We rent out palletizing equipment to packers and warehouses for a few weeks at a time, and every unit comes back knocked and scraped. We need a collaborative robot arm with a vacuum gripper that stacks cartons beside people, without a fence.

1. Payload is 20 kg at the tool face, gripper included. The heaviest carton is 15 kg, the largest 435 × 320 × 315 mm.
2. Reach is 1,854 mm from the shoulder axis to the tool's turning axis, tool down.
3. It serves a pallet on either side: the base turns at least 300°, at up to 120°/s, and the tool turns at up to 180°/s.
4. Off season the arms tend machines, so the tool must point in any direction. Cartons are tilted by 20° at most.
5. Positions repeat within ±0.2 mm.
6. It meets ISO 10218-1 and ISO/TS 15066. After a stop or power cut, arm and carton stay up. A pinned person can be freed with drive power off.
7. Cartons have torn tape and open flaps; one leaking spot must not drop the load.
8. The arm weighs 95 kg at most without stand parts and gripper.
9. Halls are dusty and damp, 5 to 40 °C; the arm is IP54. No electric wire between stand and tool end may be open to snagging.
10. One fitter changes a motor, brake or board within two hours, with the arm on its stand.
11. It must fit:
   - our stands: four M12 bolts on a 284 × 140 mm rectangle; older ones have six M10 threads on a 210 mm circle
   - tools to ISO 9409-1-50-4-M6
   - our cabinet: one M23 plug with 48 V DC (27 A lasting, 60 A for seconds), CAN bus and two separate stop lines
   - air at 6 bar through 8 mm hose.
12. We need 800 a year, at a middle price; downtime hurts us more than purchase cost.
13. The maker builds light-metal machinery. It can't fund hard tooling for large metal parts, and has one five-axis machine.

# The design

**What the load asks of each axis**

1. The main load case is the arm stretched out level with 20 kg, tool down. The payload alone puts 196.2 N × 1.854 m = 364 N m on the shoulder. The arm's own links bring that to about 810 N m, an estimate until they are weighed. The elbow sees 196.2 N × 0.854 m = 168 N m from the payload and about 310 N m in all.

2. A carton hangs low: its centre is 313 mm below the tool face, and 433 mm below J5. Held 30 mm off centre and tilted by 20°, a 15 kg carton with a 3.5 kg gripper asks up to about 58 N m of J4 (45 + 7, and 6 from the last link). Laid on its side it would ask 72 N m of J5, so the controller limits the tilt to 25°. For machine tending, 20 kg with its centre 140 mm from the tool face asks at most 64 N m of J4 (58 + 6) in any attitude. Held as far outward as the wrist reaches, with the arm level, it hangs 1,010 mm from the elbow. That raises the elbow's 310 N m to about 340 and the shoulder's 810 to about 840.

**Six axes, folded side by side**

3. A four-axis palletizer with a levelling linkage saves two motors, but can't tilt a carton or point a tool sideways. Six axes do both.

4. Shoulder to elbow is 1,000 mm, elbow to wrist 716 mm, and the wrist adds 138 mm: 1,854 mm. The upper arm's tube stands 220 mm beside J1 and the forearm's 28 mm on the same side. The tubes pass with 72 mm between their faces, so the elbow can fold to 160° either way.

**Joints that hide their wires**

5. A motor and belt beside each joint would be cheaper, but stick out and leave the wires to find their own way. Each joint is instead one hollow stack in a round barrel: crossed roller bearing, strain wave gear, frameless motor, brake, encoders and drive. A tube on the output flange shields the wires from the spinning shaft. Its bore is 20 mm in the arm and 12 mm in the wrist.

6. There are three joint sizes. Using the elbow's size at the wrist too would add 3.1 kg of bought units to each of three joints. At about 1.8 m that is 164 N m more on the shoulder, beyond its motor. Lasting torque is motor × ratio × 0.75 efficiency:
   - J1, J2: 7.1 N m × 160 × 0.75 = 850 N m, against J2's 810
   - J3: 3.6 × 120 × 0.75 = 320 N m, against 310
   - J4 to J6: 0.9 × 100 × 0.75 = 67 N m, against 64.

   The gears' permitted mean loads are 1,096, 586 and 108 N m. The elbow's 340 N m is beyond its motor's lasting torque, so the motor may bear that pose only briefly; for longer holds the controller closes the brakes of J2, J3 and J4.

7. J1's bearing takes the whole overhang and about 1 kN of weight: 2 × 840 N m / 0.124 m + 0.44 × 1 kN = 14 kN, against 50.9 kN static.

8. Spring-applied brakes hold the arm without power. Through the gears, J2's 12 N m becomes 1,920 N m, J3's 5 N m 600 and the wrist's 1.5 N m 150, each at least 1.7 times its load. No weight turns J1; its brake has 4 N m, so that a stop doesn't throw the carton.

9. Either stop line alone closes all brakes. With motor power off, the cabinet can raise both lines and open one chosen brake. If a drive is dead, a button under its cap does the same, with the arm propped first.

10. Each joint has an encoder on the motor and one on the output. The arm's output encoders resolve 20 bits, or 0.011 mm at full reach. The difference between the two, with motor current, shows a collision.

**Seams that must carry the gear's peak**

11. At J1 to J3 a steel output flange is bolted to a ledge in the neighbouring link. Steel screws through a steel flange keep their preload when warm. At J1 and J2, 16 M8 at 20 kN, friction 0.15 and 66 mm radius carry 3,170 N m, against a 1,534 N m peak. J3's 16 M6 at 11 kN carry 1,560 against 802. The price is that the drive must come out before such a seam can be parted.

12. At the wrist, flange and socket are both aluminium and grow alike. Twelve cone-point screws from outside draw the flange home, so a wrist joint comes off whole.

13. The wrist gear's cup is held by eight M5 at 13 mm radius. At 7.5 kN each, bare faces carry 117 N m, short of the 157 N m peak. A diamond-coated shim with friction 0.4 raises that to 312.

**Links without large moulds**

14. One long casting for the upper arm would need a long, thin core. A sawn tube between a turned flange and a cast housing avoids it. At Ø130 × 6 mm the upper tube lets the tool sag about 0.75 mm under 20 kg; the forearm's Ø110 × 5 there would double that.

15. The tubes are welded over a backing spigot. A pick changes the bending at the lower weld by 327 N m / 69.3 cm³ = 4.7 MPa, say 10 with dynamics, against a 25 MPa fatigue class. Housing seats are bored after welding, so distortion doesn't reach the gears.

16. The foot's six M10 bolts fit the older stands directly. For the others, a 15 mm steel plate joins both patterns. At J1's worst tilting, taken as 1,534 N m, the hardest-pulled bolt sees 4 × 1,534 / (6 × 0.21) = 4.9 kN.

**Holding a leaky carton**

17. A few large suction cups lose everything at one open flap. A foam pad with 24 cells, each behind a 1 mm orifice, loses only the cells at the gap. An open cell leaks about 6 of the ejector's 180 l/min.

18. The cells open 232 cm²: 1,390 N at 60 kPa and 690 N at 30. A 15 kg carton swung at 120°/s and full reach asks 147 N + 122 N / 0.5 friction = 391 N. The suction valve is open without current, so a power cut doesn't release the carton.

19. The 8 mm hose runs outside in clips, where it is quickly renewed. Separate loops serve the elbow, J4, and J5 with J6. The station's own hose plugs in behind the upper arm, and needs slack for J1 and J2.

**Making 800 a year**

- Foot, housings and root bend: A356, sand cast with cores, then machined. Patterns are affordable where metal dies are not.
- Tubes, tube flanges, carriers, spacer and riser: 6061 from stock, sawn or turned.
- Motor shafts and the output flanges of J1 to J3: C45, turned. The wrist's output flanges: 7075, turned.
- Caps, red rings and gripper cover: injection moulded; small moulds pay back.
- Slide rings, clamp rings, cable plates and stand plate: laser cut.
- Bought: gear sets, motors, bearings, brakes, encoder rings, seals, connectors, ejector and vacuum switch.

**Assembly and service**

1. Weld the links, bore the seats, tap and paint.
2. Build and test each motor on the bench.
3. Build J1 and J2 upward from the foot: bolt the output flange into its link, set the next housing over it, and screw the bearing's inner ring through the empty barrel. Gear, motor and boards follow from the rear. J3 takes the root bend in the same way on the bench.
4. Finish J4 in the forearm, and bolt on upper arm and forearm. Finish J5 and J6 aside and push each one's socket over the output before it; the tool end follows.
5. Lay the seven harness sections as the joints close; fit cable plates, caps, gripper and hose.

For service, the arm is propped, the cap comes off, and boards, brake and motor come out from the rear.

**Check against the brief**

- Payload: not shown yet. With the tool hanging down, only 3 to 5 % is to spare, on estimated link masses; these and the motors' heat in closed barrels at 40 °C have to be worked out, and stronger motors fitted if they fall short; to be tested. With 20 kg as far outward as the wrist reaches, the motors alone would miss lasting holds: the elbow needs 340 N m and has 320, and the shoulder has only 850 for 840. Such holds are met by the brakes of J2, J3 and J4, which carry 1,920, 600 and 150 N m against 840, 340 and 64; between holds, the elbow's motor may carry that load there only briefly.
- Reach: met, 1,854 mm.
- Base turn: met, 350°. The limits are in software; there are no hard stops.
- Speeds: 120 and 180°/s met as top speeds (20 rpm × 160 = 3,200 and 30 × 100 = 3,000 rpm, the motors' limits). J2 gives its full torque only up to 90°/s, so the heaviest lifts at full stretch are slower.
- Tool directions and 20° tilt: met: each wrist axis turns 350°, and the tilt asks 58 of J4's 67 N m; cartons can't be laid on their side.
- Repeatability: to be tested.
- Safety standards: missed at full speed beside people, otherwise to be tested. J1 alone moves the tool at up to 2.09 rad/s × 1.854 m = 3.9 m/s; ISO/TS 15066 allows well under 1 m/s for 20 kg against a chest. Before release, the arm needs laser scanners, placed so that the stacked pallets hide nobody, that slow it before anyone is within reach, with safety-rated limits on speed and joint travel; the safe speed has to be worked out and measured, and stacking slows while someone is near.
- Holding the arm: met by the brake figures. Holding the carton: missed if the air fails too and the carton leaks. Before release, an air receiver with a check valve must be added to feed the arm, with a battery-fed alarm while it empties; its volume has to be worked out from the ejector's air use and the time needed to get the carton down. The model still lacks this receiver, its check valve and alarm, as well as the laser scanners and safety-rated limits above.
- Freeing a person: provided for, if the cabinet has this release and a battery, which must be asked of the buyer; to be tested.
- Leaking carton: met by calculation for four open cells: the other 20 hold 575 N at 30 kPa, against 391 N. A torn centre seam can open 12; whether the ejector then keeps the 34 kPa needed has to be worked out; to be tested.
- Mass: about 85 kg estimated; to be weighed.
- IP54 and 5 to 40 °C: to be tested. The gripper's cover is vented and outside the rating.
- Wires: met, all inside as far as the tool end. The air hose can snag, and twists more than is usual at the ends of the wrist's travel. Before release, its loops need guards, and a second rotary fitting must take the twist.
- Two-hour repair: to be tested. A new motor needs its encoder gap gauged and shimmed, which is slow on site; spares must come with ring and pillars gauged on the bench.
- Stands, tool face and air: met, with both bolt patterns, four M6 on 50 mm and 8 mm push-in fittings.
- Cabinet: plug and lines fit; current not shown. J2's lift at full stretch alone draws 810 × 1.57 / 0.75 / 48 V = 35 A before motor losses, so the controller must cap the sum at 60 A, and the cycle's mean has to be worked out against 27 A.
- Knocks: not shown; the plastic caps need an impact test.
- 800 a year: not shown. The one five-axis machine gets 8 × 800 = 6,400 castings; its hours have to be worked out, and any excess machined outside.
- Price: not costed; to be done before release.

design.py (build123d, millimetres) builds the pieces and their assembly, and ends with product, the parts list, where each made piece names the folder of its shop programs. Its other words: bodies: what moves as one, the first standing still; joins: how the copies of a body hold; joints: a tree, each at 0 in the pose drawn; couples: gears, screws, belts and cables; order: each copy with the way it comes from, and how far; show: about six seconds of the product at work; stands: false if it is held, hung or bolted down; mounted: what a wall, door or bench holds; yearly: how many are made in a year; spec: the ratings, loads, sizes and flows of such a product; drives: what moves each axis; tools: tool points with their payload; unit: two parts of one bought reducer or screw; harnesses: wires and cables with their ends, holds and runs, cut to length. Part 1 of 4:

FILE: design.py
"""Six-axis collaborative palletizing arm, 20 kg payload and 1854 mm reach, with a vacuum gripper."""

import math
from collections import defaultdict
from dataclasses import dataclass
from functools import cache
from types import SimpleNamespace as Sizes

from build123d import *


PITCH = {2: 0.4, 2.5: 0.45, 3: 0.5, 4: 0.7, 5: 0.8, 6: 1, 8: 1.25, 10: 1.5, 12: 1.75}  # ISO 261 coarse threads
CLEARANCE = {2: 2.4, 2.5: 2.9, 3: 3.4, 4: 4.5, 5: 5.5, 6: 6.6, 8: 9, 10: 11, 12: 13.5}  # ISO 273 medium holes
HEAD = {3: 5.5, 4: 7, 5: 8.5, 6: 10, 8: 13, 10: 16, 12: 18}  # ISO 4762 heads
KEY = {3: 2.5, 4: 3, 5: 4, 6: 5, 8: 6, 10: 8, 12: 10}
SMALL_KEY = {2: 1.3, 2.5: 1.5, 3: 2, 4: 2.5, 5: 3, 6: 4}  # ISO 10642 and ISO 7380 sockets
SUNK_HEAD = 2.24  # ISO 10642 head over thread


@dataclass(frozen=True)
class Screws:
    """A circle of screws: thread, length, count, bolt circle, first angle, tapped depth, counterbore depth, and the step if they are not evenly spaced."""

    m: float
    length: int
    count: int
    circle: float
    start: float = 0
    tapped: float = 0
    sink: float = 0
    step: float = 0

    @property
    def angles(self):
        return [self.start + k * (self.step or 360 / self.count) for k in range(self.count)]

    @property
    def spots(self):
        return [polar(self.circle / 2, angle) for angle in self.angles]


def polar(radius, angle):
    return radius * math.cos(math.radians(angle)), radius * math.sin(math.radians(angle))


# ---------------------------------------------------------------- axes and pose
SHOULDER_HEIGHT = 215  # mounting face to J2
UPPER_ARM = 1000  # J2 to J3
FOREARM = 716  # J3 to J4
UPPER_ARM_OFFSET = 220  # its tube beside J1
WRIST_OFFSET = 166  # J5 beside J1
WRIST_STEP = 138  # forearm to J5, and J4 to J6
FLANGE_REACH = 120  # J5 to the tool face
SWING, LEAN, BEND, TWIST = 15, 36, 59, 44
TRAVEL, ELBOW_TRAVEL = 175, 160  # each way
PAYLOAD = 20
TRUNK_AMPS = (27, 20, 15, 9, 6, 4, 1)  # lasting current at 48 V into J1 to J6 and the tool
BRAKE_AMPS, GATE_AMPS = 1.35, 0.15  # on the two stop lines
WRIST_FUSE, TOOL_FUSE = 15, 2  # amps

# ---------------------------------------------------------------- sizes that all joints share
# A joint's z runs along its axis from the housing's front face to the cap; its x points to the side neck.
SEAM = 1.2  # turning gap between a housing and the next link
SLIDE_RING_THICK, SLIDE_RING_PLAY = 2, 0.3  # its play on the socket's rebate is radial
REBATE, REBATE_FLOOR = 4, -4  # round a socket's end, for the slide ring and the band's rib: radial depth and z
BAND_THICK = 2
BAND_GAP = 0.4  # between a band and the housing that turns beside it
RIB = Sizes(width=2.8, foot=1.6, height=2.6, crest=0.6)  # inside a band; its bead is squeezed 0.6 under the slide ring
SQUEEZE = 0.1  # radial, of a shaft seal in its seat
STRETCH, BAND_STRETCH = 1.4, 1  # collars and bands are this much smaller in radius than their seats
OVERSIZE = 0.03  # a soft bush is this share larger than its hole
NECK_STEP = 1  # a neck is this much slimmer in radius than its barrel
HEAD_SINK = 0.4  # a wrist socket's key pin lies below the band's seat
DRAW = 0.3  # a set screw stands this much nearer the socket's floor than its conical seat
KEY_PLAY = 0.04
PIN_SLOT_PLAY = 0.6  # along the radial slots in which a flexspline takes its two pins
DOWEL_SLOT_PLAY = 2  # along the slot of a dowel that clocks the foot or a piece of the gripper
LEDGE_SLOPE = 4  # rise of the cored face behind a socket's tapped ledge
PASTE = 0.04  # radial gap between the motor's rims and the housing, filled with heat paste
SLIP = 0.02  # radial play of a pilot
RIM_PLAY = 0.05  # radial, of an output flange in its socket and a drive carrier in its land: H8/f7
BOND = 0.03  # radial glue line
GRIP = 0.005  # radial interference of a k5 journal
SPLINE_PILOT = 5  # depth of the circular spline in the housing
SHIELD_LIP, SHIELD_STEP = 3, 3  # centre the shield on the spline and the carrier on the shield
SEAL_WIDTH, SEAL_LAND = 4, 1
FELT_WIDTH = 4
SHAFT_NOSE = 4  # depth of the motor shaft in the wave generator
ROTOR_OVERHANG = 1  # magnets beyond the stack
SHIM, END_FLOAT, REAR_LIP = 0.2, 0.05, 1.25  # behind the rear ball bearing
DISC_HUB, DISC_FLOAT = 0.5, 1  # the brake disc's hub above the carrier, and its free travel on the flats
GUIDE_DEPTH = 4  # of the wire guide in the output flange
SUPPORT_WIDTH, NUT_THICK, NUT_PITCH = 4, 3, 0.5  # ball bearing and ring nut on the cable tube's rear end
CAP_SPIGOT = 5
RING_GROOVE, RING_THICK = 2, 1.5  # the red ring lies in the cap and hides its screws
CORD, GROOVE_WIDTH, GROOVE_DEPTH = 1.5, 2, 1.1  # O-rings
CAP_GROOVE, HUB_GROOVE = 1.6, 5  # where their grooves begin
CAP_GAP, CAP_LEAD_IN = 0.3, 0.6
PRY_SLOT, PRY_ANGLES = (8, 1.2), (90, 270)  # in a cap's rim
PRY_NOTCH, PRY_NOTCH_ANGLE = (8, 6, 0.8), 126  # reaches under the red ring: length, width and depth below it
BOARD_THICK, BOARD_SCREW_HOLE = 1.6, 3.2
SENSOR_HEIGHT, SENSOR_GAP = 0.9, 0.4
DISH, RING_LIFT, OUTPUT_RING_THICK = 2, 0.5, 2.7  # the motor ring's floor, and the output's ring over it
SETTING_SHIM, SHIM_POCKET = 0.5, 1.2  # DIN 988 shims, picked from 0 to 1 thick, set the sensors' gap; their room under the output's ring
PILLAR_SHIM = (4, 8)  # DIN 988
TOP_STANDOFF, STUD, STANDOFF_FLATS = 15, 6, {3: 5.5, 4: 7}  # standoffs
DECK_THICK, DECK_RECESS, DECK_RELIEF, STACK_HOLE = 4.5, 1, 0.6, 10  # the drive carrier, and the encoder board's seat in it
BOSS_HEIGHT, BOSS_WIDTH, BOSS_CUTTER = 2.5, 6, 10  # its bosses under the drive board
TAIL_WINDOW = 16  # in it, under each XT60's solder cups; the thin leads of the other plugs are clipped to 1.5
BOARD_GAP = DECK_THICK - DECK_RECESS + BOSS_HEIGHT
HEAT_PAD_THICK = 3  # squeezed to the bosses' height
PLATE_THICK, PLATE_ARM, GROMMET_HOLE, WIRE_SLOT = 1.5, 8, 8, 3.5  # cable plate
GROMMET_BORES = {"Wide": 5.6, "Middle": 4.2, "Narrow": 2.5}  # each grips its bundle
TIE_INSET = 14  # its cable tie, inside the drive board's notch
POST_ANGLES = (72, 180, 288)  # standoffs on the drive carrier
PILLAR_START, PILLAR_STEP = 90, 112.5  # pillars under it, between the gear's screws
CAP_SCREWS = Sizes(m=3, length=8)  # into the standoffs
MOTOR_LEAD_ANGLE, BRAKE_LEAD_ANGLE, SENSOR_LEAD_ANGLE = 234, 124, 128
SENSOR_HOLE = 5  # for the leads of the winding's thermistor
BOARD_TURN = 270 - MOTOR_LEAD_ANGLE  # a board is drawn with the motor's notch toward -y
NOTCH_ANGLES = (0, MOTOR_LEAD_ANGLE, (BRAKE_LEAD_ANGLE + SENSOR_LEAD_ANGLE) / 2)  # in the drive board and its carrier


def code_track(sensor, pole, pairs, apart):
    """A nonius ring to suit its sensor: the pole width and the pole pairs give the master track, and the chip stands between that and the inner track."""
    master = 2 * pairs * pole / math.pi
    return Sizes(sensor=sensor, pole=pole, pairs=pairs, outer=round(master + 4), reader=(master - apart) / 2, bits=14 + round(math.log2(pairs)))


# Shaft, encoders, boards and ring: one set for J1 to J3, one for the wrist. Round sizes are diameters
ARM_KIT = Sizes(
    name="Arm", journal=50, bearing=65, bearing_width=7, bearing_number=6810, abutment=54, lip=57.5, seal=60,
    shaft_bore=32, brake_seat=45, flats=42, tube=28, tube_seat=25, tube_bore=20, support=32, support_number=6705, nut=31,
    motor_code=code_track("iC-MU200", 2, 64, 4), output_code=code_track("iC-MU", 1.28, 64, 3.6), ring_screws=Screws(2.5, 6, 3, 38.5, 90, tapped=5),
    board=142, board_hole=34, notch=120, notch_widths=(16, 28, 10), reader=104, reader_screws=Screws(3, 5, 3, 94, 90), stack_circle=76,
    heat_pad=(84, 11), heat_pad_at=-40.5, post_circle=132, plate_standoff=20, lead_hole=13, felt=33.4,
    ring_shim=35, windows=("J1", "J2"), tail_room=5,
    red_ring=(122, 146), bearing_grams=(28, 24), support_grams=(4, 3), ring_grams=(135, 38))
WRIST_KIT = Sizes(
    name="Wrist", journal=30, bearing=37, bearing_width=4, bearing_number=6706, abutment=32.4, lip=35, seal=37,
    shaft_bore=18, brake_seat=26, flats=24, tube=16, tube_seat=15, tube_bore=12, support=21, support_number=6702, nut=18,
    motor_code=code_track("iC-MU", 1.28, 64, 3.6), output_code=code_track("iC-MU150", 1.5, 32, 3.6), ring_screws=Screws(2, 6, 3, 22, 90, tapped=5),
    board=104, board_hole=19, notch=86, notch_widths=(16, 14, 8), reader=74, reader_screws=Screws(3, 5, 3, 64, 90), stack_circle=60,
    heat_pad=(54, 7), heat_pad_at=-30.5, post_circle=96, plate_standoff=8, lead_hole=7, felt=18.8,
    ring_shim=21, windows=(), tail_room=3,
    red_ring=(89, 110), bearing_grams=(4, 4), support_grams=(2, 1.5), ring_grams=(60, 13))


class Size:
    """One size of joint: its bought units, its screws, and the heights along its axis that follow from them."""

    def __init__(self, **sizes):
        vars(self).update(sizes)
        kit, gear, motor = self.kit, self.gear, self.motor
        self.radius = self.barrel / 2
        self.seat = self.radius - BAND_THICK  # under the band
        self.face = -SEAM - self.socket  # the output's outer face
        self.throat = self.spigot / 2 - self.ledge  # cored radius behind a socket
        self.bolted = "flange_screws" in sizes
        if self.bolted:
            self.floor_bore = self.tapped_ledge.bore / 2
        else:
            self.floor_bore = self.throat
            self.screw_line = -SEAM - self.screw_edge
            self.screw_tip = self.spigot / 2 - RIM_PLAY + DRAW - 3 * self.socket_screws.m / 8
            self.pin_tip = self.seat - HEAD_SINK - self.key_pin.length
        self.cup_room = math.ceil(gear.pitch / 2 + 1.5)
        self.gear_end = self.spline_seat + gear.width
        self.boss_seat = self.gear_end - gear.length
        self.hub_top = self.boss_seat - sizes.get("friction_shim", 0)
        self.cup_pin_depth = self.cup_pins.length / 2 + 0.5
        self.shield_end = self.gear_end + self.shield_web
        self.carrier_start = self.shield_end - SHIELD_STEP
        self.front_bearing = self.gear_end + SEAL_WIDTH + SEAL_LAND
        self.shoulder = self.front_bearing + kit.bearing_width
        self.stack_start = self.shoulder + 2 + ROTOR_OVERHANG
        self.stack_end = self.stack_start + motor.stack
        self.motor_leads = self.stack_end + motor.winding / 2
        self.rear_bearing = self.stack_end + motor.winding + 1
        self.rear_lip = self.rear_bearing + kit.bearing_width + END_FLOAT + SHIM
        self.carrier_end = self.rear_lip + REAR_LIP
        self.flats_start = self.carrier_end + DISC_HUB - DISC_FLOAT
        self.journal_end = self.flats_start - 0.5
        self.brake_end = self.carrier_end + self.brake.height
        self.shaft_end = self.brake_end + 0.5
        self.output_ring = self.shaft_end + DISH + RING_LIFT
        self.ring_seat = self.output_ring + SHIM_POCKET - SETTING_SHIM  # the cable tube's shoulder
        self.encoder_board = self.output_ring + OUTPUT_RING_THICK + SENSOR_GAP + SENSOR_HEIGHT
        self.deck = self.encoder_board + BOARD_THICK - DECK_RECESS  # the drive carrier's underside
        self.deck_top = self.deck + DECK_THICK
        self.support = self.deck + DECK_RECESS + DECK_RELIEF
        self.post_foot = self.deck - self.post - SETTING_SHIM
        self.deck_screws = Screws(4, 10, 3, self.pillar_circle, PILLAR_START, step=PILLAR_STEP)
        self.drive_board = self.deck_top + BOSS_HEIGHT
        self.drive_top = self.drive_board + BOARD_THICK
        self.cable_plate = self.drive_top + kit.plate_standoff
        self.cap_boss = self.cable_plate + PLATE_THICK + TOP_STANDOFF
        self.cap_seat = self.radius - self.cap_wall - 0.15
        self.cap_screw = self.top - RING_GROOVE - 2


LARGE = Size(  # J1 and J2
    name="Large", kit=ARM_KIT, barrel=180, length=194, top=212, port=96, cap_edge=14, speed=120, rated=850,
    wall=6.5, cap_wall=3, spigot=150, socket=18, ledge=4, tapped_ledge=Sizes(bore=114, depth=24), spline_seat=56,
    land=165, shield_web=7, carrier=132, post=70, pillar_circle=150, flange_material="steel C45",
    roller=Sizes(bore=80, outer=165, width=22, pitch=124, roller=8.8, kilonewtons=50.9, grams=(1479, 1121)),
    gear=Sizes(size=50, ratio=160, outer=160, width=22, length=55.3, pitch=127, boss=80, boss_height=10, bore=40, clamp=3,
               rated=688, lasting=1096, peak=1534, grams=(1060, 420, 1180)),
    motor=Sizes(outer=126, stack=32, winding=6.5, rim=2.8, gap=99, bore=84, slots=24, poles=28,
                torque=7.1, peak=19, rpm=2400, top_rpm=3200, watts=1800, amps=35.5, grams=(930, 330, 480)),
    brake=Sizes(outer=126, height=12, torque=12, watts=14, grams=(760, 140)),
    outer_screws=Screws(5, 30, 10, 148, 22.5, tapped=16, sink=5.4), inner_screws=Screws(5, 25, 10, 97, tapped=10, sink=5.4),
    cup_screws=Screws(12, 30, 8, 60, tapped=20), cup_pins=Screws(6, 16, 2, 68, 22.5), gear_screws=Screws(8, 55, 10, 146, 4.5),
    cam_screws=Screws(4, 25, 4, 41, 45, tapped=9), brake_screws=Screws(4, 16, 3, 116, 60, sink=4),
    flange_screws=Screws(8, 25, 16, 132, 11.25, tapped=17.5, sink=8.5), key_pin=Screws(8, 20, 1, 132))
MEDIUM = Size(  # J3
    name="Medium", kit=ARM_KIT, barrel=160, length=176, top=188, port=102, cap_edge=6, speed=120, rated=320,
    wall=6.5, cap_wall=3, spigot=134, socket=15, ledge=5, tapped_ledge=Sizes(bore=104, depth=19), spline_seat=47,
    land=145, shield_web=7, carrier=107, post=60, pillar_circle=132, flange_material="steel C45",
    roller=Sizes(bore=66, outer=140, width=18, pitch=103, roller=7.5, kilonewtons=38, grams=(890, 660)),
    gear=Sizes(size=40, ratio=120, outer=135, width=17, length=45.6, pitch=101.6, boss=64, boss_height=9, bore=34, clamp=3,
               rated=382, lasting=586, peak=802, grams=(850, 250, 600)),
    motor=Sizes(outer=100, stack=22, winding=5.5, rim=2.5, gap=75, bore=62, slots=24, poles=28,
                torque=3.6, peak=10, rpm=2400, top_rpm=2400, watts=900, amps=19, grams=(460, 180, 220)),
    brake=Sizes(outer=100, height=12, torque=5, watts=10, grams=(470, 70)),
    outer_screws=Screws(5, 25, 16, 126, tapped=15, sink=5.4), inner_screws=Screws(5, 20, 10, 82, tapped=9, sink=5.4),
    cup_screws=Screws(10, 25, 8, 50, tapped=16), cup_pins=Screws(6, 16, 2, 55, 22.5), gear_screws=Screws(6, 45, 16, 120, 11.25),
    cam_screws=Screws(4, 20, 4, 41, 45, tapped=9), brake_screws=Screws(4, 16, 3, 90, 60, sink=4),
    flange_screws=Screws(6, 20, 16, 118, 11.25, tapped=13, sink=6.5), key_pin=Screws(6, 16, 1, 118))
SMALL = Size(  # J4 to J6
    name="Small", kit=WRIST_KIT, barrel=118, length=136, top=148, port=65, cap_edge=3, speed=180, rated=67,
    wall=5.5, cap_wall=2.4, spigot=100, socket=12.5, screw_edge=8, ledge=3, spline_seat=37,
    land=105, shield_web=6, carrier=66, post=50, pillar_circle=92, flange_material="aluminium 7075-T6", friction_shim=0.15,
    roller=Sizes(bore=35, outer=95, width=15, pitch=66, roller=6, kilonewtons=22.3, grams=(371, 249)),
    gear=Sizes(size=25, ratio=100, outer=85, width=10, length=31.8, pitch=63.5, boss=40, boss_height=5, bore=19, clamp=2,
               rated=67, lasting=108, peak=157, grams=(210, 84, 126)),
    motor=Sizes(outer=60, stack=18, winding=4.5, rim=2, gap=43, bore=33, slots=18, poles=16,
                torque=0.9, peak=2.5, rpm=3000, top_rpm=3000, watts=280, amps=7.5, grams=(175, 55, 75)),
    brake=Sizes(outer=65, height=13, torque=1.5, watts=6, grams=(195, 22)),
    outer_screws=Screws(4, 20, 8, 83, tapped=11, sink=4.4), inner_screws=Screws(4, 16, 8, 45, sink=6),
    cup_screws=Screws(5, 16, 8, 26, tapped=11), cup_pins=Screws(3, 10, 2, 29, 22.5), gear_screws=Screws(4, 35, 8, 75, 22.5),
    cam_screws=Screws(3, 12, 4, 24, 45, tapped=7), brake_screws=Screws(3, 12, 3, 54, 60, sink=6),
    socket_screws=Screws(5, 8, 12, 114, 15), key_pin=Screws(6, 10, 1, 114))
GREASE_SCREW = Screws(3, 6, 1, SMALL.barrel, -30)  # beside a wrist's seam; it shuts the way to the roller bearing's grease hole
BASE_BRAKE_TORQUE = 4  # J1 bears no weight: its brake has lighter springs, so that a stop doesn't throw the carton

# ---------------------------------------------------------------- links
# A link tube, its welded flange and its collar; "face" is the flange's distance from the joint's axis.
UPPER = Sizes(tube=130, wall=6, face=108, flange=168, thick=10, hub=138, height=78, pilot=141, collar=174, collar_height=30,
              screws=Screws(6, 20, 12, 153, 15, tapped=12))
FORE = Sizes(tube=110, wall=5, face=86, flange=138, thick=8, hub=111, height=40, pilot=112, collar=143, collar_height=21,
             screws=Screws(5, 16, 10, 125, 18, tapped=10))
PILOT_DEPTH = 4  # of a tube flange in its casting
WELD_SPIGOT, WELD_PLAY = 12, 0.25  # backs the butt weld inside a tube

# Housings: the side neck's length from the axis, its radius at the root and at the end, its blend and its cored radius.
BASE = Sizes(size=LARGE, neck=UPPER_ARM_OFFSET - LARGE.port - SEAM, root=LARGE.radius - NECK_STEP, end=LARGE.radius - NECK_STEP,
             blend=12, core=LARGE.throat)
SHOULDER = Sizes(size=LARGE, neck=UPPER.face, root=88, end=UPPER.collar / 2 - 1, blend=10, core=UPPER.pilot / 2 - 2.5)
ELBOW = Sizes(size=MEDIUM, neck=170, root=78, end=UPPER.tube / 2, blend=12, core=UPPER.tube / 2 - UPPER.wall - 4, wide_core=67)
FIRST_WRIST = Sizes(size=SMALL, neck=100, root=57, end=FORE.tube / 2, blend=8, core=FORE.tube / 2 - FORE.wall - 4)
WRIST = Sizes(size=SMALL, neck=WRIST_STEP - SMALL.port - SEAM, root=SMALL.radius - NECK_STEP, end=SMALL.radius - NECK_STEP,
              blend=6, core=SMALL.throat)
UPPER_TUBE_LENGTH = UPPER_ARM - ELBOW.neck - UPPER.face - UPPER.height
FORE_TUBE_LENGTH = FOREARM - FIRST_WRIST.neck - FORE.face - FORE.height
FOREARM_OFFSET = WRIST_OFFSET - WRIST_STEP
BEND_REACH = UPPER_ARM_OFFSET - MEDIUM.port - FOREARM_OFFSET  # the elbow's front face to the forearm's axis
BEND_CROOK, BEND_WALL = 2, 7  # the root bend's inner radius
COLLAR_WALL = 2.5
HOLE_PLUGS = {"Large": Sizes(hole=12, station=385), "Small": Sizes(hole=6, station=410)}  # black, in the upper arm's front
HOLE_PLUG_ANGLE, HOLE_PLUG_RIM = -65, 1.5

# ---------------------------------------------------------------- foot and pedestal top
FOOT_DIAMETER, FOOT_RIM, FOOT_WAIST = 240, 24, 88
FOOT_HEIGHT = SHOULDER_HEIGHT - LARGE.port  # to J1's front face
FOOT_ROOM, FOOT_ROOM_HEIGHT = 164, 60
FOOT_RIB, POCKET_FLOOR, POCKET_CORNER, POCKET_DRAFT = 56, 30, 2, 1.5
BOLT_SEAT, SPOT_FACE = 28, 20
FOOT_BOLTS = Screws(10, 40, 6, 210, 30)
FOOT_DOWELS = Screws(8, 20, 2, 210, 60, step=190)  # not opposite, so that the foot goes on one way only
FOOT_DOWEL_DEPTH = 13
FOOT_TURN = 120  # the socket looks away from the pallet
INLET = Sizes(height=45, seat=100, spot=32, thread=20, pitch=1.5, tail=18)  # M23 socket with an M20 x 1.5 tail
PEDESTAL_LENGTH, PEDESTAL_WIDTH, PEDESTAL_THICK, PEDESTAL_CORNER = 520, 420, 15, 8
PEDESTAL_CENTRE = (-90, 55)
PEDESTAL_EDGE = 0.3  # its cut edges are brushed off before coating
STAND_BOLT_GRID = (284, 140)

# ---------------------------------------------------------------- tool end, in J6's frame
TOOL_FACE = SMALL.port - FLANGE_REACH
TOOL_BOSS, TOOL_BOSS_HEIGHT, TOOL_RECESS, TOOL_RECESS_DEPTH = 63, 10, 31.5, 6  # ISO 9409-1-50-4-M6
TOOL_SCREWS = Screws(6, 16, 4, 50, 45, tapped=10.5)  # ISO 9409-1-50-4-M6
TOOL_DOWEL, DOWEL_SEAT = Screws(6, 10, 1, 50, 90), 4  # ISO 9409-1-50-4-M6
TOOL_BOTTOM = TOOL_FACE + TOOL_BOSS_HEIGHT
TOOL_FLOOR = TOOL_BOTTOM + 6
TOOL_LINE = -17  # a bright turned groove
TOOL_BOARD, TOOL_STANDOFF = 62, 5
TOOL_BOARD_SCREWS = Screws(3, 5, 2, 50, 0, tapped=7)
TOOL_PINS = ("AI", "AO", "DI0", "DI1", "+24V", "DO0", "DO1", "GND")  # of the tool socket
PORT_HEIGHT, PORT_SEAT, PORT_SPOT = -24, 56, 20  # button in front, tool socket behind
PORT_THREAD, PORT_PITCH, PORT_TAIL = 12, 1, 11
TOOL_SOCKET_HEIGHT, PLUG_ELBOW = 15, (24, 10)  # M12, A-coded

# ---------------------------------------------------------------- gripper; z = 0 on top of its plate
SPACER_LENGTH, SPACER_STEM, SPACER_BORE = 85, 36, 22
SPACER_BOTTOM, SPACER_PLATE, SPACER_SKIRT = 84, 10, 9
SPACER_STEPS = ((82, 4, 0.5), (68, 12, 3), (46, 8, 2))  # its top flange, cup and hub, down to the stem: diameter, height and chamfer
SPACER_WEB = SPACER_STEPS[0][1] + SPACER_STEPS[1][1] - SPACER_SKIRT  # the cup's floor, under the tool face
RISER, RISER_BORE, RISER_HEIGHT, RISER_PILOT = SPACER_BOTTOM, 62, 44, 2
RISER_SCREWS = Screws(6, 20, 4, 73, 0, tapped=15, sink=7)  # four down through the spacer, four up through the plate
RISER_DOWEL = Screws(5, 10, 1, RISER_SCREWS.circle, 45)  # clocks the riser on the spacer's pilot
PLATE_DOWELS = Screws(5, 10, 2, RISER_SCREWS.circle, 45, step=195)  # not opposite, so that the plate goes on one way only
TOOL_SLOT_DEPTH, RISER_SLOT_DEPTH = DOWEL_SEAT + 0.5, RISER_DOWEL.length / 2 + 1
GRIPPER_LENGTH, GRIPPER_WIDTH, GRIPPER_CORNER, GRIPPER_THICK, GRIPPER_EDGE, GRIPPER_LOWER_EDGE = 246, 186, 50, 16, 3, 0.5
COVER_LIP_INSET, COVER_INSET, COVER_LIP, COVER_DRAFT, COVER_WALL = 5, 14, 4, 7, 3
COVER_BEVEL, COVER_BLEND = 12, 5  # round its top
COVER_SCREWS = Screws(3, 10, 2, 228, 0, tapped=7)
PAD_THICK, PAD_INSET = 10, 2
# 232 cm2 of cells hold 1390 N at 60 kPa and 690 N at 30; 20 kg at J1's full speed and reach ask 520 N.
CELL, CELL_CORNER, CELL_PITCH, CELL_COUNT = (30, 34), 8, (36, 40), (6, 4)
THROTTLE, THROTTLE_THICK = 1, 1  # one orifice to each cell: an open cell leaks 6 of the ejector's 180 l/min
PAD_FACE = -GRIPPER_THICK - THROTTLE_THICK - PAD_THICK
CHANNEL_WIDTH, CHANNEL_DEPTH, AIR_PORT = 6, 3, 6
EJECTOR = Sizes(at=(-70, 0), box=(52, 56, 34), boss=20, silencer=12, silencer_at=-20, screws=Screws(4, 20, 2, 68, 90, tapped=9))
SWITCH = Sizes(at=(6, -60), box=(20, 20, 28), screws=Screws(4, 20, 2, 32, 0, tapped=9))
UNIT_FOOT, PORT_RING = 13, 8  # lugs and O-rings of ejector and switch
G_QUARTER, G_QUARTER_PITCH = 13.16, 1.337  # ISO 228 G1/4
FITTING_SEAT, FITTING_HEIGHT = 36, 34
WINDOW, WINDOW_HEIGHT = 13, 17  # the vacuum switch's display
VENT, VENT_AT = (20, 7), (-18, 21)
LEAD_REACH = 52  # the gripper's leads run round the riser
GRIPPER_LEAD_AT = (0, LEAD_REACH)
CARTON, CARTON_SHIFT, CARTON_WALL = (435, 320, 315), -30, 4
HOSE, HOSE_LIFT, HOSE_DEPTH = 8, 7, 18
UNION = Sizes(body=16, pitch=1, flats=19, nut=5, length=40, lift=17, station=280, angle=95)  # takes the station's air hose
BRACKET = Sizes(leg=30, wall=3, width=26, stations=(12, 23), screws=Sizes(m=4, length=10))  # holds that union
SADDLE, SADDLE_STATION, FOOT_SADDLE = 5, 24, (75, 36)  # tie mounts: height, place in a tube flange, angle and height in the foot
FOOT_LOOP = ((56, 18, 34), (62, 52, 11))  # the trunk's way to the foot's: radius, angle and z
TOOL_SADDLE = (38.5, 40)  # one on the tool body's floor: radius and angle
TOOL_LOOP = ((9, -150, -24), (21, -115, -23), (31, -75, -20), (39, -40, -24), (40, 0, -29))  # the trunk's spiral to it: radius, angle and z
TOOL_TAIL = ((30, 68, -24), (16, 50, -17))  # and on from there to the tool board
DEEP_SADDLE = 250  # a second one in the forearm, as far in as a hand reaches
# Hose clips on a tube or barrel: the plain ones by station and angle, then one whose eye is swivelled to aim the next loop.
HOSE_CLIPS = {
    "Upper arm": Sizes(radius=UPPER.tube / 2, stations=(400, 540), angle=UNION.angle, last=(680, 80), swivel=45),  # behind the tube
    "Forearm": Sizes(radius=FORE.tube / 2, stations=(240, 355), angle=80, last=(470, 90), swivel=-50),
    "Wrist": Sizes(radius=SMALL.radius, stations=(), angle=90, last=(-50, 90), swivel=75)}  # on J5's barrel, behind J4
CLIP_PAD, CLIP_WALL = (20, 16, 2.5), 1.5
ELBOW_LOOP = ((75, 70, 735), (155, 90, 810), (225, 105, 900), (250, 75, 1000), (235, 0, 1080), (205, -100, 1135))  # in the upper arm's frame
WRIST_LOOP = ((70, 80, -210), (-5, 80, -215), (-80, 80, -210), (-125, 75, -160), (-100, 70, -90), (-35, 65, -60))  # J4's slack, in link 4's frame
WRIST_ARCH = ((90, 75, -20), (160, 95, 30), (195, 115, 115), (165, 110, 200), (100, 75, 250), (30, 20, 245), (-20, -55, 220), (-50, -135, 190))  # in that frame too

ON_FLOOR = (Align.CENTER, Align.CENTER, Align.MIN)
HANGING = (Align.CENTER, Align.CENTER, Align.MAX)


# ================================================================ features
def broken(corners):
    """An outline of (r, z) corners; a third number chamfers that corner."""
    points = []
    for before, corner, after in zip([corners[-1], *corners], corners, [*corners[1:], corners[0]]):
        here = Vector(*corner[:2])
        if len(corner) == 2:
            points.append(corner)
        else:
            points += [tuple(here + (Vector(*other[:2]) - here).normalized() * corner[2])[:2] for other in (before, after)]
    return points


def half_section(corners, plane=Plane.XZ):
    """The sketch that a round piece is revolved from."""
    with BuildSketch(plane) as sketch:
        with BuildLine():
            Polyline(*broken(corners), close=True)
        make_face()
    return sketch.sketch


def ring(inner, outer, low, high, edge=0):
    """The corners of a plain ring, by its radii."""
    corners = [(inner, low), (outer, low), (outer, high), (inner, high)]
    return [(*corner, edge) if edge and corner[0] else corner for corner in corners]


def round_piece(corners):
    with BuildPart() as piece:
        revolve(half_section(corners), Axis.Z)
    return piece.part


def from_above(spots, z):
    return [Pos(x, y, z) for x, y in spots]


def from_below(spots, z):
    return [Pos(x, y, z) * Rot(180, 0, 0) for x, y in spots]


def from_outside(angles, radius, z):
    return [Rot(0, 0, angle) * Pos(radius, 0, z) * Rot(0, 90, 0) for angle in angles]


def drill(places, diameter, depth):
    with Locations(*places):
        Cylinder(diameter / 2, depth, align=HANGING, mode=Mode.SUBTRACT)


def ream(places, diameter, depth):
    """Blind H7 holes; a pin stops on the drill's cone."""
    hole = round_piece([(0, 0), (diameter / 2, 0), (diameter / 2, -depth), (0, -depth - 0.3 * diameter)])
    with Locations(*places):
        add(hole, mode=Mode.SUBTRACT)


def drilled_depth(screws):
    return screws.tapped + 2 * PITCH[screws.m]


def tap(places, screws):
    """Blind threads, with the tap drill running on below them."""
    drill(places, screws.m, screws.tapped)
    drill(places, round(screws.m - PITCH[screws.m], 1), drilled_depth(screws))


def counterbore(places, screws, depth):
    drill(places, CLEARANCE[screws.m], depth)
    drill(places, HEAD[screws.m] + 1, screws.sink)


def countersink(places, mouth, hole, depth):
    """A drilled hole with a 90 degree cone at its mouth."""
    cone = round_piece([(0, -depth - 0.3 * hole), (hole / 2, -depth), (hole / 2, (hole - mouth) / 2), (mouth / 2 + 0.2, 0.2), (0, 0.2)])
    with Locations(*places):
        add(cone, mode=Mode.SUBTRACT)


def groove(radius, low):
    """An O-ring's groove in an outside diameter."""
    return ring(radius - GROOVE_DEPTH, radius + 1, low, low + GROOVE_WIDTH)


def posts(kit, turn=0):
    return [polar(kit.post_circle / 2, angle + turn) for angle in POST_ANGLES]


def socket_bore(size):
    """The bore that takes a joint's output, from its mouth inward."""
    radius = size.spigot / 2
    return [(radius + 0.6, -SEAM), (radius, -SEAM - 0.6), (radius, size.face), (size.floor_bore - 1, size.face)]


def band_seat(size):
    """A socket's outside, from its mouth: the rebate that centres the slide ring, then the band's seat."""
    return [(size.seat - REBATE, -SEAM), (size.seat - REBATE, REBATE_FLOOR), (size.seat, REBATE_FLOOR), (size.seat, size.face)]


def ledge_back(size):
    return size.face - size.tapped_ledge.depth


def key_place(size, radius):
    return from_outside(size.key_pin.angles, radius, size.screw_line)


@cache
def socket_cut(size):
    """The turned part of the socket that takes a joint's output."""
    with BuildPart() as cut:
        revolve(half_section([(0, -SEAM), *socket_bore(size), (0, size.face)]), Axis.Z)
        revolve(half_section([*band_seat(size), (size.radius + 8, size.face), (size.radius + 8, -SEAM)]), Axis.Z)
    return cut.part


def cut_socket(size, place):
    """J1 to J3 are bolted to the socket's floor, steel screws through a steel flange, so that warmth leaves the clamp as it is; a dowel clocks them.

    At a friction of 0.15, 16 M8 at 20 kN carry 3150 N m at J1 and J2 and keep the face shut up to 9400 N m of bending; 16 M6 at 11 kN, 1550 and 4600 at J3.
    At the wrist, where flange and socket are both aluminium, cone point set screws draw the flange onto the floor, and a key pin clocks it"""
    add(place * socket_cut(size), mode=Mode.SUBTRACT)
    if size.bolted:
        tap([place * spot for spot in from_above(size.flange_screws.spots, size.face)], size.flange_screws)
        ream([place * spot for spot in from_above(size.key_pin.spots, size.face)], size.key_pin.m, size.key_pin.length / 2)
    else:
        for holes in (size.socket_screws, size.key_pin):
            drill([place * spot for spot in from_outside(holes.angles, size.seat + 1, size.screw_line)], holes.m, size.seat - size.spigot / 2 + 2)


def pilot_bore(link):
    """The recess that centres a tube flange; z = 0 on the casting's face."""
    radius, depth = link.pilot / 2, PILOT_DEPTH + 0.5
    return [(radius + 0.5, 0), (radius, -0.5), (radius, -depth), (radius - 4, -depth)]


def flange_seat(link, place):
    add(place * round_piece([(0, 0), *pilot_bore(link), (0, -PILOT_DEPTH - 0.5)]), mode=Mode.SUBTRACT)
    tap([place * spot for spot in from_above(link.screws.spots, 0)], link.screws)


# ================================================================ cast housings
def neck_plane(shape):
    """For half sections (r, distance from the joint's axis) of a side neck."""
    return Plane((0, 0, shape.size.port), x_dir=(0, 0, -1), z_dir=(0, -1, 0))


def neck_axis(shape):
    return Axis((0, 0, shape.size.port), (1, 0, 0))


def neck_end(shape):
    """On the neck's end face, z pointing out."""
    return Pos(shape.neck, 0, shape.size.port) * Rot(0, 90, 0)


def next_joint(shape):
    """The frame of the joint whose output sits in this neck."""
    return neck_end(shape) * Pos(0, 0, SEAM)


def housing_skin(shape, stock=0):
    """A barrel and its side neck, blended into one solid."""
    size = shape.size
    with BuildPart() as skin:
        with Locations((0, 0, size.length / 2)):
            Cylinder(size.radius, 1.5 * size.length, rotation=(0, 0, 180))
        with BuildSketch(neck_plane(shape)):
            with BuildLine():
                Polyline((shape.root, 0), (0, 0), (0, shape.neck), (shape.end, shape.neck))
                if shape.root == shape.end:
                    Line((shape.end, shape.neck), (shape.root, 0))
                else:
                    TangentArc((shape.end, shape.neck), (shape.root, 0), tangent=(0, -1))
            make_face()
        revolve(axis=neck_axis(shape))
        fillet(skin.edges().filter_by(GeomType.BSPLINE), shape.blend)
        split(bisect_by=Plane.XY.offset(-stock), keep=Keep.TOP)
        split(bisect_by=Plane.XY.offset(size.length + stock), keep=Keep.BOTTOM)
    return skin.part


def deck_land(size, stock=0):
    """The bored land that centres the drive carrier, from its lead-in inward."""
    inside, land = size.radius - size.wall, size.land / 2 - stock
    return [(inside, size.deck_top + 3), (land, size.deck_top + 1), (land, size.deck - 1), (inside, size.deck - 1)]


def housing_room(shape, beyond, stock=0):
    """The room behind the gear's bulkhead and through the neck; it runs on beyond both mouths.

    Two bored lands in it take the heat of motor and drive into the casting; with stock, it is the room as cored"""
    size = shape.size
    floor, wide = size.spline_seat + SPLINE_PILOT, getattr(shape, "wide_core", shape.core)
    inside, land, end = size.radius - size.wall, size.land / 2 - stock, size.length + beyond
    ledge = []
    if shape is BASE:
        front, back = (shape.neck + SEAM + z for z in (size.face + stock, ledge_back(size)))
        ledge = [(wide, back - LEDGE_SLOPE), (size.floor_bore, back), (size.floor_bore, front), (wide, front)]
    passage = [(0, 0), (wide, 0), *ledge, (shape.core, shape.neck - 10), (shape.core, shape.neck + beyond), (0, shape.neck + beyond)]
    barrel = [(0, floor), (land, floor), (land, size.post_foot), (inside, size.post_foot), *reversed(deck_land(size, stock)), (inside, end), (0, end)]
    with BuildPart() as room:
        revolve(half_section(passage, neck_plane(shape)), neck_axis(shape))
        Cylinder(size.radius - 2, floor, align=ON_FLOOR, mode=Mode.SUBTRACT)
        add(round_piece(barrel), rotation=(0, 0, 180))
    return room.part


def bearing_bore(size):
    """The crossed roller bearing's H7 seat and the room for the gear's cup, from the front."""
    seat, width, clear = size.roller.outer / 2, size.roller.width, size.roller.pitch / 2 + 2
    relief = [(clear, width), (clear, width + 1), (size.cup_room, width + 1)] if clear > size.cup_room else [(size.cup_room, width)]
    return [(seat + 0.6, 0), (seat, 0.6), (seat, width), *relief, (size.cup_room, size.spline_seat + SPLINE_PILOT + 1)]


def cap_spigot(size):
    top = size.length + CAP_SPIGOT
    return [(size.cap_seat - 0.5, top), (size.cap_seat, top - 1), (size.cap_seat, size.length)]


def weld_spigot(link):
    """Enters a tube and backs a butt weld that is fused through the whole wall and into the spigot; z = 0 at the joint.

    At the shoulder a pick changes its stress by 10 MPa at most, against the 25 MPa fatigue class of a backed weld."""
    radius = link.tube / 2 - link.wall - WELD_PLAY
    return [(radius - 1, WELD_SPIGOT), (radius, WELD_SPIGOT - 1), (radius, 0)]


def grease_port():
    return from_outside(GREASE_SCREW.angles, SMALL.radius, SMALL.roller.width / 2)


def housing(shape, welded_to=None):
    """A joint's housing with the seats of bearing, gear and cap."""
    size = shape.size
    with BuildPart() as casting:
        add(housing_skin(shape))
        revolve(half_section([(0, size.length + CAP_SPIGOT), *cap_spigot(size), (0, size.length)]), Axis.Z)
        if welded_to:
            add(neck_end(shape) * round_piece([(0, WELD_SPIGOT), *weld_spigot(welded_to), (0, 0)]))
        add(housing_room(shape, 2 * WELD_SPIGOT), mode=Mode.SUBTRACT)
        bore = bearing_bore(size)
        revolve(half_section([(0, 0), *bore, (0, bore[-1][1])]), Axis.Z, mode=Mode.SUBTRACT)
        revolve(half_section(ring(0, size.gear.outer / 2, size.spline_seat, bore[-1][1])), Axis.Z, mode=Mode.SUBTRACT)
        revolve(half_section(groove(size.cap_seat, size.length + CAP_GROOVE)), Axis.Z, mode=Mode.SUBTRACT)
        tap(from_below(size.outer_screws.spots, size.roller.width), size.outer_screws)
        drill(from_above(size.gear_screws.spots, size.spline_seat), size.gear_screws.m, size.spline_seat - size.roller.width)
        if size is SMALL:
            countersink(grease_port(), SUNK_HEAD * GREASE_SCREW.m, GREASE_SCREW.m, size.radius - size.roller.outer / 2 + 1)
    return casting.part


def socket_housing(shape):
    with BuildPart() as casting:
        add(housing(shape))
        cut_socket(shape.size, next_joint(shape))
    return casting.part


def make_base_housing():
    return socket_housing(BASE)


def make_shoulder_housing():
    with BuildPart() as casting:
        add(housing(SHOULDER))
        flange_seat(UPPER, neck_end(SHOULDER))
    return casting.part


def make_elbow_housing():
    return housing(ELBOW, welded_to=UPPER)


def make_forearm_housing():
    return housing(FIRST_WRIST, welded_to=FORE)


def make_wrist_housing():
    return socket_housing(WRIST)


# The root bend lies in J3's output frame; the forearm leaves along +x.
BEND_START = MEDIUM.radius - NECK_STEP
BEND_PIVOT = (BEND_START + BEND_CROOK, FORE.flange / 2 + BEND_CROOK - BEND_REACH)
BEND_END = Pos(FORE.face, 0, -BEND_REACH) * Rot(0, 90, 0)
BEND_THROAT = FORE.pilot / 2 - 2.5


def bend_body(hollow=False):
    """Circles fanned about the crook, from the elbow's barrel down to the forearm's flange; or the room inside them."""
    stations = 8
    with BuildPart() as body:
        for k in range(stations + 1):
            part, turn = k / stations, math.radians(90 * k / stations)
            ease = part * part * (3 - 2 * part)
            radius = BEND_START + (FORE.flange / 2 - BEND_START) * ease
            end_wall = radius - MEDIUM.throat - (BEND_THROAT - MEDIUM.throat) * ease
            wall = end_wall + (BEND_WALL - end_wall) * math.sin(math.pi * part)
            inward = Vector(math.cos(turn), 0, math.sin(turn))
            centre = Vector(BEND_PIVOT[0], 0, BEND_PIVOT[1]) - inward * (radius + BEND_CROOK)
            with BuildSketch(Plane(centre, x_dir=inward, z_dir=(math.sin(turn), 0, -math.cos(turn)))):
                Circle(radius - wall * hollow)
        loft()
    return body.part


def bend_room():
    """The room in the bend, which opens into the socket through the tapped ledge"""
    with BuildPart() as room:
        add(bend_body(hollow=True))
        split(bisect_by=Plane.XY.offset(ledge_back(MEDIUM)), keep=Keep.BOTTOM)
        revolve(half_section(ring(0, MEDIUM.floor_bore, ledge_back(MEDIUM), -SEAM)), Axis.Z)
    return room.part


def make_root_bend():
    straight = FORE.face - BEND_PIVOT[0]
    with BuildPart() as casting:
        add(bend_body())
        add(bend_room(), mode=Mode.SUBTRACT)
        revolve(half_section(ring(MEDIUM.floor_bore, BEND_START, BEND_PIVOT[1], -SEAM)), Axis.Z)
        add(BEND_END * Rot(0, 0, 180) * round_piece(ring(BEND_THROAT, FORE.flange / 2, -straight, 0)))
        cut_socket(MEDIUM, Pos())
        flange_seat(FORE, BEND_END)
    return casting.part


def foot_skin():
    """A rim and a cone; six wedge-shaped bolt pockets reach in to the barrel, and leave straight-sided ribs between them."""
    rim, neck, height, half = FOOT_DIAMETER / 2, LARGE.radius, FOOT_WAIST - POCKET_FLOOR, 180 / FOOT_BOLTS.count
    back, lean = neck + 1, height * math.tan(math.radians(POCKET_DRAFT))
    with BuildPart() as pocket:
        section = half_section([(back + lean, POCKET_FLOOR), (2 * rim, POCKET_FLOOR), (2 * rim, FOOT_WAIST), (back, FOOT_WAIST)], Plane.XZ.rotated((0, 0, -half)))
        revolve(section, Axis.Z, 2 * half)
        for side in (1, -1):
            inward = Vector(polar(1, side * (half - 90)))
            split(bisect_by=Plane(inward * FOOT_RIB / 2 + (0, 0, POCKET_FLOOR), z_dir=inward * height + (0, 0, lean)))
        fillet([edge for edge in pocket.edges() if edge.center().Z < FOOT_WAIST - 1 and edge.center().X < 1.5 * rim], POCKET_CORNER)
    with BuildPart() as skin:
        revolve(half_section([(0, 0), (rim, 0), (rim, FOOT_RIM), (neck + 0.3, FOOT_WAIST), (neck - 0.3, FOOT_HEIGHT - SEAM), (0, FOOT_HEIGHT - SEAM)]), Axis.Z)
        with PolarLocations(0, FOOT_BOLTS.count, FOOT_BOLTS.start):
            add(pocket.part, mode=Mode.SUBTRACT)
    return skin.part


def dowel_slot(pins, z=0):
    """The last dowel only clocks a piece: its slot points at what locates it, the first of two dowels or a pilot on the axis"""
    locator, last = Vector(pins.spots[0] if pins.count > 1 else (0, 0)), Vector(pins.spots[-1])
    with BuildSketch(Plane.XY.offset(z)) as slot:
        SlotCenterPoint(last, last + (locator - last).normalized() * DOWEL_SLOT_PLAY / 2, pins.m + SLIP)
    return slot.sketch

def foot_room(stock=0):
    """Its cored outline from the floor up, round the socket's tapped ledge"""
    back, front = FOOT_HEIGHT + ledge_back(LARGE), FOOT_HEIGHT + LARGE.face + stock
    return [(FOOT_ROOM / 2, 0), (FOOT_ROOM / 2, FOOT_ROOM_HEIGHT), (LARGE.floor_bore, back), (LARGE.floor_bore, front), (LARGE.throat, front), (LARGE.throat, FOOT_HEIGHT)]


def make_foot():
    with BuildPart() as foot:
        add(foot_skin())
        revolve(half_section([(0, 0), *foot_room(), (0, FOOT_HEIGHT)]), Axis.Z, mode=Mode.SUBTRACT)
        cut_socket(LARGE, Pos(0, 0, FOOT_HEIGHT))
        drill(from_above(FOOT_BOLTS.spots, POCKET_FLOOR), SPOT_FACE, POCKET_FLOOR - BOLT_SEAT)
        drill(from_above(FOOT_BOLTS.spots, BOLT_SEAT), CLEARANCE[FOOT_BOLTS.m], BOLT_SEAT)
        ream(from_below(FOOT_DOWELS.spots[:1], 0), FOOT_DOWELS.m, FOOT_DOWEL_DEPTH)
        extrude(dowel_slot(FOOT_DOWELS), FOOT_DOWEL_DEPTH, mode=Mode.SUBTRACT)
        drill(from_outside([0], FOOT_DIAMETER / 2, INLET.height), INLET.spot, FOOT_DIAMETER / 2 - INLET.seat)
        drill(from_outside([0], INLET.seat, INLET.height), INLET.thread, INLET.seat / 2)
    return foot.part


def stand_bolts():
    return [(x * STAND_BOLT_GRID[0] / 2, y * STAND_BOLT_GRID[1] / 2) for x in (-1, 1) for y in (-1, 1)]


def pedestal_outline():
    with BuildSketch() as outline:
        with Locations(PEDESTAL_CENTRE):
            RectangleRounded(PEDESTAL_LENGTH, PEDESTAL_WIDTH, PEDESTAL_CORNER)
        with Locations(*stand_bolts()):
            Circle(CLEARANCE[12] / 2, mode=Mode.SUBTRACT)
    return outline.sketch


def make_pedestal_top():
    with BuildPart() as plate:
        extrude(pedestal_outline(), PEDESTAL_THICK)
        chamfer([edge for face in plate.faces().filter_by(Plane.XY) for edge in face.outer_wire().edges()], PEDESTAL_EDGE)
        for cut, holes, depth in ((drill, FOOT_BOLTS, PEDESTAL_THICK), (ream, FOOT_DOWELS, FOOT_DOWELS.length / 2)):
            cut([Rot(0, 0, FOOT_TURN) * spot for spot in from_above(holes.spots, PEDESTAL_THICK)], holes.m, depth)
    return plate.part


# ================================================================ link tubes
def flange_bore(link):
    return link.tube / 2 - link.wall - 4


def tube_flange_outline(link):
    bore, spigot = flange_bore(link), [(r, link.height + z) for r, z in reversed(weld_spigot(link))]
    return [(bore, -PILOT_DEPTH, 1), (link.pilot / 2 - SLIP, -PILOT_DEPTH, 0.6), (link.pilot / 2 - SLIP, 0), (link.flange / 2, 0, 0.5),
            (link.flange / 2, link.thick, 0.5), (link.hub / 2, link.thick), (link.hub / 2, link.collar_height), (link.tube / 2, link.height),
            *spigot, (bore, link.height + WELD_SPIGOT, 1)]


def tube_flange(link):
    with BuildPart() as flange:
        revolve(half_section(tube_flange_outline(link)), Axis.Z)
        drill(from_above(link.screws.spots, link.thick), CLEARANCE[link.screws.m], link.thick)
    return flange.part


def collar_inside(link):
    """From the flange's rim, over the screw heads, to the lip on the hub; drawn as moulded, before it is stretched on"""
    rim, lip, heads = link.flange / 2 - STRETCH, link.hub / 2 - STRETCH, link.thick + link.screws.m
    return [(rim, 0), (rim, heads), (lip, link.collar_height - COLLAR_WALL), (lip, link.collar_height)]


def collar(link):
    shoulder = link.thick + link.screws.m + 1.5
    with BuildPart() as sleeve:
        revolve(half_section([*collar_inside(link), (link.hub / 2 + 2, link.collar_height), (link.collar / 2, shoulder), (link.collar / 2, 0)]), Axis.Z)
        fillet(sleeve.edges().filter_by(GeomType.CIRCLE).filter_by_position(Axis.Z, shoulder - 0.1, shoulder + 0.1), COLLAR_WALL)
    return sleeve.part


def make_upper_arm_flange():
    return tube_flange(UPPER)


def make_forearm_flange():
    return tube_flange(FORE)


def bracket_threads():
    """In the upper arm's tube, for the air inlet's bracket"""
    return [Rot(0, 0, UNION.angle) * Pos(0, 0, UNION.station - UPPER.face - UPPER.height) * place for place in bracket_screws(UPPER.tube / 2)]


def plug_hole(plug):
    return from_outside([HOLE_PLUG_ANGLE], UPPER.tube / 2, plug.station - UPPER.face - UPPER.height)[0]


def make_upper_arm_tube():
    with BuildPart() as tube:
        revolve(half_section(ring(UPPER.tube / 2 - UPPER.wall, UPPER.tube / 2, 0, UPPER_TUBE_LENGTH)), Axis.Z)
        drill(bracket_threads(), BRACKET.screws.m, UPPER.wall + 1)
        for plug in HOLE_PLUGS.values():
            drill([plug_hole(plug)], plug.hole, UPPER.wall + 1)
    return tube.part


def make_forearm_tube():
    return round_piece(ring(FORE.tube / 2 - FORE.wall, FORE.tube / 2, 0, FORE_TUBE_LENGTH))


def make_shoulder_collar():
    return collar(UPPER)


def make_elbow_collar():
    return collar(FORE)


# ================================================================ made pieces of a joint
def output_flange_outline(size):
    bore, rim = size.kit.tube_seat / 2, size.spigot / 2 - RIM_PLAY
    land, hub, pilot = (size.roller.pitch - size.roller.roller) / 2, size.roller.bore / 2 - SLIP, size.gear.bore / 2 - SLIP
    top = size.boss_seat + size.gear.boss_height - 1
    return [(bore, size.face, 0.5), (rim, size.face, 0.8), (rim, -SEAM, 0.5), (land, -SEAM), (land, 0), (hub, 0),
            (hub, size.hub_top, 0.6), (pilot, size.hub_top), (pilot, top, 0.4), (bore, top)]


def cone_seats(size):
    return from_outside(size.socket_screws.angles, size.spigot / 2 - RIM_PLAY, size.screw_line + DRAW)


def cone_pilot(size):
    """Diameter and depth of the drilled hole under a conical seat."""
    return 0.4 * size.socket_screws.m, 0.5 * size.socket_screws.m


def output_flange(size):
    """Carries the next link on its rim, the bearing's inner ring on its land and the flexspline on its hub"""
    with BuildPart() as flange:
        revolve(half_section(output_flange_outline(size)), Axis.Z)
        revolve(half_section(groove(size.roller.bore / 2, HUB_GROOVE)), Axis.Z, mode=Mode.SUBTRACT)
        tap(from_above(size.cup_screws.spots, size.hub_top), size.cup_screws)
        ream(from_above(size.cup_pins.spots, size.hub_top), size.cup_pins.m, size.cup_pin_depth)
        if size.bolted:
            tap(from_above(size.inner_screws.spots, 0), size.inner_screws)
            counterbore(from_above(size.flange_screws.spots, -SEAM), size.flange_screws, size.socket)
            ream(from_below(size.key_pin.spots, size.face), size.key_pin.m, size.key_pin.length / 2 + 1)
        else:
            counterbore(from_below(size.inner_screws.spots, size.face), size.inner_screws, -size.face)
            countersink(cone_seats(size), size.socket_screws.m, *cone_pilot(size))
            with BuildSketch(Plane.XY.offset(size.face)):  # the keyway is open at both ends, so the pin leaves the seating to the screws
                SlotCenterPoint((size.spigot / 2, 0), (size.pin_tip, 0), size.key_pin.m + KEY_PLAY)
            extrude(amount=size.socket, mode=Mode.SUBTRACT)
    return flange.part


def cable_tube_outline(size):
    kit, mouth, shoulder = size.kit, size.face + GUIDE_DEPTH, size.boss_seat + size.gear.boss_height - 1
    bore, outer, bonded, journal = kit.tube_bore / 2, kit.tube / 2, kit.tube_seat / 2 - BOND, kit.tube_seat / 2
    return [(bore, mouth, 0.4), (bonded, mouth, 0.3), (bonded, shoulder), (outer, shoulder), (outer, size.ring_seat),
            (journal, size.ring_seat), (journal, size.drive_top, 0.3), (bore, size.drive_top, 0.4)]


def cable_tube(size):
    """Shields the wires from the spinning shaft and brings the output's angle back to its encoder"""
    return round_piece(cable_tube_outline(size))


def clamp_ring(size):
    """Spreads the screws' load over the flexspline's boss and shuts its pins in"""
    with BuildPart() as washer:
        with BuildSketch():
            Circle(size.gear.boss / 2 + 1.5)
            Circle(size.gear.bore / 2 - 1.25, mode=Mode.SUBTRACT)
            with Locations(*size.cup_screws.spots):
                Circle(CLEARANCE[size.cup_screws.m] / 2, mode=Mode.SUBTRACT)
        extrude(amount=size.gear.clamp)
    return washer.part


def motor_shaft_outline(size):
    kit = size.kit
    bore, journal, abutment, seat = kit.shaft_bore / 2, kit.journal / 2 + GRIP, kit.abutment / 2, size.motor.bore / 2 - BOND
    nose, collar_end, rotor_end = size.gear_end - SHAFT_NOSE, size.stack_start - ROTOR_OVERHANG, size.stack_end + ROTOR_OVERHANG
    collar_radius = size.motor.bore / 2 + 1.5
    return [(bore, nose), (journal, nose, 0.5), (journal, size.shoulder), (abutment, size.shoulder), (abutment, size.shoulder + 0.5),
            (collar_radius, size.shoulder + 0.5), (collar_radius, collar_end), (seat, collar_end), (seat, rotor_end), (abutment, rotor_end + 2),
            (abutment, size.rear_bearing), (journal, size.rear_bearing), (journal, size.journal_end, 0.5), (kit.brake_seat / 2 - SLIP, size.journal_end),
            (kit.brake_seat / 2 - SLIP, size.shaft_end, 0.3), (bore, size.shaft_end)]


def motor_shaft(size):
    """Hollow; carries wave generator, rotor, brake disc and encoder ring"""
    kit = size.kit
    with BuildPart() as shaft:
        revolve(half_section(motor_shaft_outline(size)), Axis.Z)
        with BuildSketch(Plane.XY.offset(size.flats_start)):  # two flats drive the brake disc and let it float
            Rectangle(kit.journal, kit.journal)
            Rectangle(kit.flats - 0.1, kit.journal, mode=Mode.SUBTRACT)
        extrude(amount=size.shaft_end - size.flats_start, mode=Mode.SUBTRACT)
        tap(from_above(kit.ring_screws.spots, size.shaft_end), kit.ring_screws)
        tap(from_below(size.cam_screws.spots, size.gear_end - SHAFT_NOSE), size.cam_screws)
    return shaft.part


def carrier_pilot(size):
    """The radius at which the shield centres the carrier, H6 on j5; each is turned in one chucking with its bearing's seat."""
    return size.motor.outer / 2 + 1


def gear_shield_outline(size):
    kit, rim, lip = size.kit, size.land / 2 - PASTE, size.gear_end - SHIELD_LIP
    spline, pilot, hub, seal_end = size.gear.outer / 2, carrier_pilot(size), kit.bearing / 2 + 3, size.gear_end + SEAL_WIDTH
    return [(spline, lip, 0.5), (rim, lip, 0.5), (rim, size.carrier_start, 0.5), (pilot, size.carrier_start), (pilot, size.shield_end, 0.3),
            (hub, size.shield_end), (hub, size.shoulder, 0.5), (kit.bearing / 2 - GRIP, size.shoulder, 0.3), (kit.bearing / 2 - GRIP, size.front_bearing),
            (kit.lip / 2, size.front_bearing), (kit.lip / 2, seal_end), (kit.seal / 2, seal_end), (kit.seal / 2, size.gear_end, 0.4), (spline, size.gear_end)]


def gear_shield(size):
    """Closes the gear's grease room; holds the shaft seal and the front ball bearing"""
    with BuildPart() as shield:
        revolve(half_section(gear_shield_outline(size)), Axis.Z)
        drill(from_above(size.gear_screws.spots, size.carrier_start), CLEARANCE[size.gear_screws.m], size.carrier_start - size.gear_end)
    return shield.part


def motor_carrier_outline(size):
    kit, rim, wall, stator = size.kit, size.land / 2 - PASTE, size.carrier / 2, size.motor.outer / 2 + BOND
    winding, pilot, step = size.motor.outer / 2 - size.motor.rim + 1, carrier_pilot(size), size.shield_end + 0.3
    return [(pilot, size.carrier_start, 0.3), (rim, size.carrier_start, 0.5), (rim, size.post_foot, 0.5), (wall, size.post_foot),
            (wall, size.carrier_end, 0.5), (kit.lip / 2, size.carrier_end, 0.3), (kit.lip / 2, size.rear_lip), (kit.bearing / 2, size.rear_lip),
            (kit.bearing / 2, size.rear_bearing, 0.3), (winding, size.rear_bearing), (winding, size.stack_end), (stator, size.stack_end),
            (stator, step, 0.5), (pilot, step)]


def motor_carrier(size):
    """Holds the stator and gives its heat to the housing by its rim; the brake and three pillars stand on it.

    Its lip takes the wave generator's thrust toward the cap, 620 N at most, and the shield's lip the thrust toward the gear"""
    flange = size.post_foot - size.carrier_start
    with BuildPart() as carrier:
        revolve(half_section(motor_carrier_outline(size)), Axis.Z)
        drill(from_above(size.gear_screws.spots, size.post_foot), CLEARANCE[size.gear_screws.m], flange)
        drill(from_above(size.deck_screws.spots, size.post_foot), size.deck_screws.m, flange)
        drill(from_above(size.brake_screws.spots, size.carrier_end), size.brake_screws.m, size.carrier_end - size.rear_bearing)
        for place, hole in lead_holes(size):
            drill([place], hole, hole + 2)
    return carrier.part


def lead_holes(size):
    """Place and diameter of the holes for the motor's and the thermistor's wires."""
    return [(from_outside([angle], size.carrier / 2, size.rear_bearing - hole / 2 - 0.2)[0], hole)
            for angle, hole in ((MOTOR_LEAD_ANGLE, size.kit.lead_hole), (SENSOR_LEAD_ANGLE, SENSOR_HOLE))]


def drive_carrier_outline(size):
    kit, rim, seat = size.kit, size.land / 2 - RIM_PLAY, size.deck + DECK_RECESS
    bore, recess, relief = kit.support / 2, kit.reader / 2 + 0.1, kit.reader_screws.circle / 2 - 3
    inner, outer = (kit.post_circle - BOSS_WIDTH) / 2, (kit.post_circle + BOSS_WIDTH) / 2
    return [(bore, size.support), (relief, size.support), (relief, seat), (recess, seat), (recess, size.deck, 0.3), (rim, size.deck, 0.5), (rim, size.deck_top, 0.3),
            (outer, size.deck_top), (outer, size.drive_board), (inner, size.drive_board), (inner, size.deck_top), (bore, size.deck_top, 0.3)]


def between_bosses(kit):
    """The arcs along which the drive carrier's ridge is cut away."""
    radius = kit.post_circle / 2
    clear = math.degrees((BOSS_WIDTH + BOSS_CUTTER) / 2 / radius)
    ends = zip(POST_ANGLES, (*POST_ANGLES[1:], POST_ANGLES[0] + 360))
    return [Edge.make_three_point_arc(*(polar(radius, angle) for angle in (a + clear, (a + b) / 2, b - clear))) for a, b in ends]


def deck_notches(kit):
    """Angle, width, floor radius and corner of the wire ways in the drive carrier, which stand back from the board's; the motor's also clears its plug's tails."""
    floor = kit.notch / 2
    return [(angle, width + 3, floor - (MOTOR_PLUG_INSET + kit.tail_room if angle == MOTOR_LEAD_ANGLE else 2), BOSS_CUTTER / 2 + 0.3)
            for angle, width in zip(NOTCH_ANGLES, kit.notch_widths)]
